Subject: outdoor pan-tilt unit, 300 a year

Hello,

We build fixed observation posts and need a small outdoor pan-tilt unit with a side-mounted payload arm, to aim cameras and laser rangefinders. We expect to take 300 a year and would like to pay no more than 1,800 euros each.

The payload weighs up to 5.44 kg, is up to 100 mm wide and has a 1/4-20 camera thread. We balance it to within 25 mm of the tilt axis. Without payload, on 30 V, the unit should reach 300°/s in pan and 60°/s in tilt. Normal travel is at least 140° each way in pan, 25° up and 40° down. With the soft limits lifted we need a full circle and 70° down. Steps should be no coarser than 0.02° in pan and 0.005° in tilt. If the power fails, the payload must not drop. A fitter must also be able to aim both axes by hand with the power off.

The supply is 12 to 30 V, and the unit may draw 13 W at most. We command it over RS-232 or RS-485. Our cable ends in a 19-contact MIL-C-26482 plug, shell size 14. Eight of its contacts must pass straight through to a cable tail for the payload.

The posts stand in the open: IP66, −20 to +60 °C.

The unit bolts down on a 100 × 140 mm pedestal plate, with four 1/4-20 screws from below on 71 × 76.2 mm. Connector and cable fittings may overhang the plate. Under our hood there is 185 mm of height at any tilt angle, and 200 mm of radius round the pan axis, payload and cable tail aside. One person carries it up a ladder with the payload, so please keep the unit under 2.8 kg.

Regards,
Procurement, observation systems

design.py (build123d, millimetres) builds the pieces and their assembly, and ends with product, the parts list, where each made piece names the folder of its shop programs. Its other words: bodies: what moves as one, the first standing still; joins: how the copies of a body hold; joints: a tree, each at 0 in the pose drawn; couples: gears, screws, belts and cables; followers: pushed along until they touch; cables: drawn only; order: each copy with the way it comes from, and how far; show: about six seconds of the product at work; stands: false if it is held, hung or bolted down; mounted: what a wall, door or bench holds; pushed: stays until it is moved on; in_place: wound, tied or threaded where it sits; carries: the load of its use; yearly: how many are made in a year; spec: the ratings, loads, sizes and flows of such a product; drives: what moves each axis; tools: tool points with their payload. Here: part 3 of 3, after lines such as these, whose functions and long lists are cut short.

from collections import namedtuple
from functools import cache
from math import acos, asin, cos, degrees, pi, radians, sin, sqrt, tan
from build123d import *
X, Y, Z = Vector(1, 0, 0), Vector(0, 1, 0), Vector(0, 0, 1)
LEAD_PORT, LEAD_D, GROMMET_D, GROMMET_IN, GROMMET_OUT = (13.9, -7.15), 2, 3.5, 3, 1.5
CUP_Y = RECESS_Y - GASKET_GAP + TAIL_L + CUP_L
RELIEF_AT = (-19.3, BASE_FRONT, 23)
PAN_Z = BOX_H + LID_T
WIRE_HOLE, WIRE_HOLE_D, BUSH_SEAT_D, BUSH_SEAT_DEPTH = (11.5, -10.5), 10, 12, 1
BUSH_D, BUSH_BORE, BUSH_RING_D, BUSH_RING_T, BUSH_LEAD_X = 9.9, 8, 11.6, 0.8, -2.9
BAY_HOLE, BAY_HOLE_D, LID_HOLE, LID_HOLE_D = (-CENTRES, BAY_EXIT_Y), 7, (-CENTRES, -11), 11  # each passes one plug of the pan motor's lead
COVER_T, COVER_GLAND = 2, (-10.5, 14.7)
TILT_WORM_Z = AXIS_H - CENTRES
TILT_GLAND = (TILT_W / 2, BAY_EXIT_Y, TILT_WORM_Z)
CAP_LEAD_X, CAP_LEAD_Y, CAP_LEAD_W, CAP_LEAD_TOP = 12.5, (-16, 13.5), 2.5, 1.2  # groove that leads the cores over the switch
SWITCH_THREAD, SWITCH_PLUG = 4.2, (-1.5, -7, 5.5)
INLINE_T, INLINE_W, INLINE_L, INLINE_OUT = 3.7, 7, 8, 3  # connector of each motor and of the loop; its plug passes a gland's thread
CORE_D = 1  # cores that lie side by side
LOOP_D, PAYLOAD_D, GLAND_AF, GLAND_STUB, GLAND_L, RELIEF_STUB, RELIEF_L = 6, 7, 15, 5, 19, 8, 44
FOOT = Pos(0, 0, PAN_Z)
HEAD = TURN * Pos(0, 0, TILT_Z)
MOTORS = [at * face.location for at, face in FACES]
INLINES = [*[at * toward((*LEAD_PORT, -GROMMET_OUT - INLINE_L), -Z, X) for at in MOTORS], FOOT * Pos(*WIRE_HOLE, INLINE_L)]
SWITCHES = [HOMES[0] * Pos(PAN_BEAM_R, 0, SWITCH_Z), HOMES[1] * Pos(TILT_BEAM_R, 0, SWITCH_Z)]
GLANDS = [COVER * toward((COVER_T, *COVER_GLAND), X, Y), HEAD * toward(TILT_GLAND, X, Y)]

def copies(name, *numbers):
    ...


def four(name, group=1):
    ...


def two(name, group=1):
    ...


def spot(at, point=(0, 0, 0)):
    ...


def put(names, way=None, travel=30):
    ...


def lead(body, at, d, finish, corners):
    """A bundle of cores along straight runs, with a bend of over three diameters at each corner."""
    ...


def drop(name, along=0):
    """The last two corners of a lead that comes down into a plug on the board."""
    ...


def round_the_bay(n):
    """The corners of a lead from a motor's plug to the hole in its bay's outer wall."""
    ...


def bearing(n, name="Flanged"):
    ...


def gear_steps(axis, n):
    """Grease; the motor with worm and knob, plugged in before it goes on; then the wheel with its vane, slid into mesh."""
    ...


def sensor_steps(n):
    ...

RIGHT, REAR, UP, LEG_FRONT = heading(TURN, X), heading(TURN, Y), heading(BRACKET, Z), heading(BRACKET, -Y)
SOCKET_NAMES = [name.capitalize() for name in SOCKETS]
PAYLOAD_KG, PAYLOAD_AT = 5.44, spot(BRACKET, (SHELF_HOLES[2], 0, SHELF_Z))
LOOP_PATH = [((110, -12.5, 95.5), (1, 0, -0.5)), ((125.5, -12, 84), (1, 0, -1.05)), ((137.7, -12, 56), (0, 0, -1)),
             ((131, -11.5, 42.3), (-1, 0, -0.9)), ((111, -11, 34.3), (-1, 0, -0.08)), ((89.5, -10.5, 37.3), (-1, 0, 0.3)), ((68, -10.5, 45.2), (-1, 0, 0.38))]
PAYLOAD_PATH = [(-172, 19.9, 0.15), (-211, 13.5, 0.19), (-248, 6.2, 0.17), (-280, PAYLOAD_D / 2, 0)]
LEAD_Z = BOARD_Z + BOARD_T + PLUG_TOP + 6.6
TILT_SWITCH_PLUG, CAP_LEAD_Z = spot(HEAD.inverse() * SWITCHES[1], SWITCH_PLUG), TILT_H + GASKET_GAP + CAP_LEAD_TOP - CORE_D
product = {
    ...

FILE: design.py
    # Rails: VM, 12 to 30 V, 1.1 A at most, from the receptacle by the power lead to J1, fuse F1 (2 A) and diode D1;
    #        +5V, 0.5 A, from the step-down converter U1, for logic and both optical sensors.
    # Pan motor, 1.41 A a phase: driver U2, J3, pan motor lead. Tilt motor, 0.96 A a phase: driver U3, J5 pins 1 to 4, the bush's socket, the loop.
    # Pan sensor: controller U4, J4, pan sensor lead. Tilt sensor: U4, J5 pins 5 to 7, the loop; pin 8 takes the loop's drain wire.
    # Host: RS-232 (U5) and RS-485 (U6), J2, serial lead. Payload: eight cores, 30 V 3 A, straight from the receptacle.
    # There is no brake, fan or stop button: the host halts the drives or cuts the supply.
    # The spare length for unplugging lies in the bays and the well, and is not drawn
    "cables": [
        # The loop: four motor cores, three sensor cores and a drain. It hangs free and follows the head; its bight is given to the base
        {"d": LOOP_D, "finish": "black rubber", "through": [
            *[["head", spot(GLANDS[1], (0, 0, z)), RIGHT] for z in (0, GLAND_L + 4)],
            *[["base", point, Vector(way).normalized()] for point, way in LOOP_PATH],
            *[["base", spot(GLANDS[0], (0, 0, z)), -X] for z in (GLAND_L + 1, 0)]]},
        # Payload cable with flying leads
        {"d": PAYLOAD_D, "finish": "#3c3c3e rubber", "through": [
            *[["base", Vector(RELIEF_AT) - Y * reach, -Y] for reach in (-RELIEF_STUB, RELIEF_L + 1)],
            *[["base", (RELIEF_AT[0], y, z), Vector(0, -1, -fall).normalized()] for y, z, fall in PAYLOAD_PATH]]},
        # Pass-through, power and serial leads from the receptacle
        lead("base", Location(), 3, "grey rubber", [(13, CUP_Y, 20), (13, -75, 22), (RELIEF_AT[0], -75, RELIEF_AT[2]), Vector(RELIEF_AT) + Y * RELIEF_STUB]),
        lead("base", Location(), LEAD_D, "red rubber", [(20.8, CUP_Y, 22.5), (20.8, -84, 22.5), (22, -76, LEAD_Z), *drop("power")]),
        lead("base", Location(), LEAD_D, "blue rubber", [(17.5, CUP_Y, 22.5), (17.5, -84, 22.5), (15, -75, LEAD_Z), *drop("serial")]),
        # Each motor's leads to its socket
        *[lead(body, at, LEAD_D, "orange rubber", [(*LEAD_PORT, GROMMET_IN), (*LEAD_PORT, -GROMMET_OUT)]) for body, at in zip(("base", "head"), MOTORS)],
        # From the pan motor's plug and the pan sensor to the board
        lead("base", Location(), CORE_D, "orange rubber", [*round_the_bay(1), (*BAY_HOLE, LEAD_Z), *drop("pan motor")]),
        lead("base", Location(), CORE_D, "yellow rubber", [spot(SWITCHES[0], SWITCH_PLUG), (14.5, -17, 72), (14.5, -17, 56),
                                                           *[(WIRE_HOLE[0] + BUSH_LEAD_X, WIRE_HOLE[1], z) for z in (53, LEAD_Z)], *drop("pan switch")]),
        # The loop's cores from the lower gland to their plug, and from the bush's socket to the board
        lead("base", Location(), CORE_D, "orange rubber", [spot(GLANDS[0]), spot(FOOT, (*WIRE_HOLE, COVER_GLAND[1])), spot(INLINES[2], Z * INLINE_OUT)]),
        lead("base", Location(), LEAD_D, "orange rubber", [(*WIRE_HOLE, PAN_Z), (*WIRE_HOLE, LEAD_Z), *drop("tilt")]),
        # The loop's cores from the tilt motor's plug, and from the tilt sensor by groove and duct, to the upper gland
        lead("head", Location(), CORE_D, "orange rubber", [*round_the_bay(2), spot(GLANDS[1])]),
        lead("head", HEAD, CORE_D, "yellow rubber", [TILT_SWITCH_PLUG, (TILT_SWITCH_PLUG.X, CAP_LEAD_Y[1], TILT_SWITCH_PLUG.Z),
                                                     *[(CAP_LEAD_X, y, CAP_LEAD_Z) for y in reversed(CAP_LEAD_Y)],
                                                     (CAP_LEAD_X, CAP_LEAD_Y[0], TILT_WORM_Z), Vector(TILT_GLAND) - Y * LEAD_D]),
    ],
    # Every lead comes with its plugs, and the loop with both glands on it. Each plug is pushed home in the open, as its motor, cap, cover or head is offered up.
    # O-rings and stop dog go in greased. Both meshes are set and run in before cap and cover go on, and the clamp screw is tightened last.
    "order": [
        put("Base box-1"),
        put("Receptacle gasket-1", -Y), put(["Receptacle shell-1", "Receptacle insert-1", *copies("Bayonet pin", 1, 2, 3)], -Y), put(four("Receptacle screw"), -Y),
        put("Strain relief-1", -Y), put(four("Spacer"), Z, 40),
        {"group": "controller", "steps": [put("Controller board-1"), put([f"{name} socket-1" for name in SOCKET_NAMES], Z)]},
        put("@controller", Z, 40), put(four("Board screw"), Z, 40), put([f"{name} plug-1" for name in SOCKET_NAMES], Z), put("Lid gasket-1", Z),
        {"group": "pan-tilt head", "steps": [
            put("Pan housing-1"), put(bearing(1), -Z), put(bearing(1, "Neck"), Z), put(two("Head dowel"), -Z),
            *gear_steps("Pan", 1),
            put(two("Stop buffer"), Z), put("Stop dog-1", Z), put("Shim-1", Z),
            {"group": "tilt case", "steps": [
                put("Tilt housing-1"), put("Pan shaft-1", -Z), put("Lock screw-1", -REAR), put("Lock screw-2", REAR), put("Stop dowel-1", -Z),
                put(bearing(2), -RIGHT), put(bearing(3), RIGHT), put(two("Stop peg"), RIGHT), put("Gland-2", RIGHT), put("Head seal-1", -Z, 60)]},
            put("@tilt case", Z, 60), put("Shaft clip-1", -Z), put("Hub pin-1", RIGHT, 40), put("Foil tape-1", -Z),
            {"group": "bush", "steps": [put("Cable bush-1"), put("Inline socket-3", Z), {"put": ["Bush potting-1"], "in_place": "poured"}]},
            {"group": "lid", "steps": [put("Base lid-1"), put("Head gasket-1", Z), put("@bush", Z), put("Label-1", Z)]},
            put("@lid", -Z), put(two("Head bolt"), -Z),
            *gear_steps("Tilt", 2),
            {"group": "tilt spindle", "steps": [put("Pinned leg-1"), put("Tilt shaft-1", -RIGHT), put("Leg pin-1", LEG_FRONT),
                                                *[put(f"{name}-2", -RIGHT, 70) for name in ("Shaft seal", "Seal collar", "Axis seal")]]},
            put("@tilt spindle", RIGHT, 80), put("Hub pin-2", UP),
            {"group": "cap", "steps": [put("Tilt cap-1"), *sensor_steps(2)]},
            put("Cap gasket-1", Z), put("@cap", Z, 40), put(four("Cap screw"), Z),
            {"group": "cover", "steps": [put("Side cover-1"), put("Gland-1", X), *sensor_steps(1)]},
            put("Cover gasket-1", X), {"put": ["Inline plug-3"], "path": [Z * 4, X * 30]}, put("@cover", X, 40), put(four("Cover screw"), X),
            put("Plate gasket-1", -Y, 70), put("Front plate-1", -Y, 70), put(two("Plate screw"), -Y, 70)]},
        put("@pan-tilt head", Z), put(four("Lid washer"), -Z), put(four("Lid screw"), -Z, 40),
        {"group": "left collar", "steps": [put("Seal collar-1"), put("Axis seal-1", RIGHT), put("Shaft seal-1", -RIGHT)]},
        *[put(name, -RIGHT) for name in ("@left collar", "Preload spring-1", "Clamp leg-1", "Preload washer-1")],
        put("Side arm-1", -RIGHT, 80), put("Preload screw-1", -RIGHT), put(four("Arm screw"), UP), put("Clamp screw-1", -LEG_FRONT),
    ],
    "show": [
        {"move": {"pan": 80, "tilt": -40}, "seconds": 1.1},
        {"move": {"tilt": 25}, "seconds": 1.8},
        {"move": {"pan": -102, "tilt": -20}, "seconds": 1.6},
        {"move": {"tilt": -48}, "seconds": 0.8},
        {"move": {"pan": 0, "tilt": 0}, "seconds": 1.3},
    ],
    "carries": [{"on": ["Side arm-1"], "newtons": round(9.81 * PAYLOAD_KG)}],
    "stands": False,
    "mounted": ["Base box-1"],
    "spec": {"grams": 2440, "volts": 30, "watts": 13, "ip": 66, "mates": [["Base box-1", "1/4-20"]],
             "loads": [{"on": "Side arm-1", "newtons": round(9.81 * PAYLOAD_KG), "way": -Z, "at": PAYLOAD_AT}]},
}
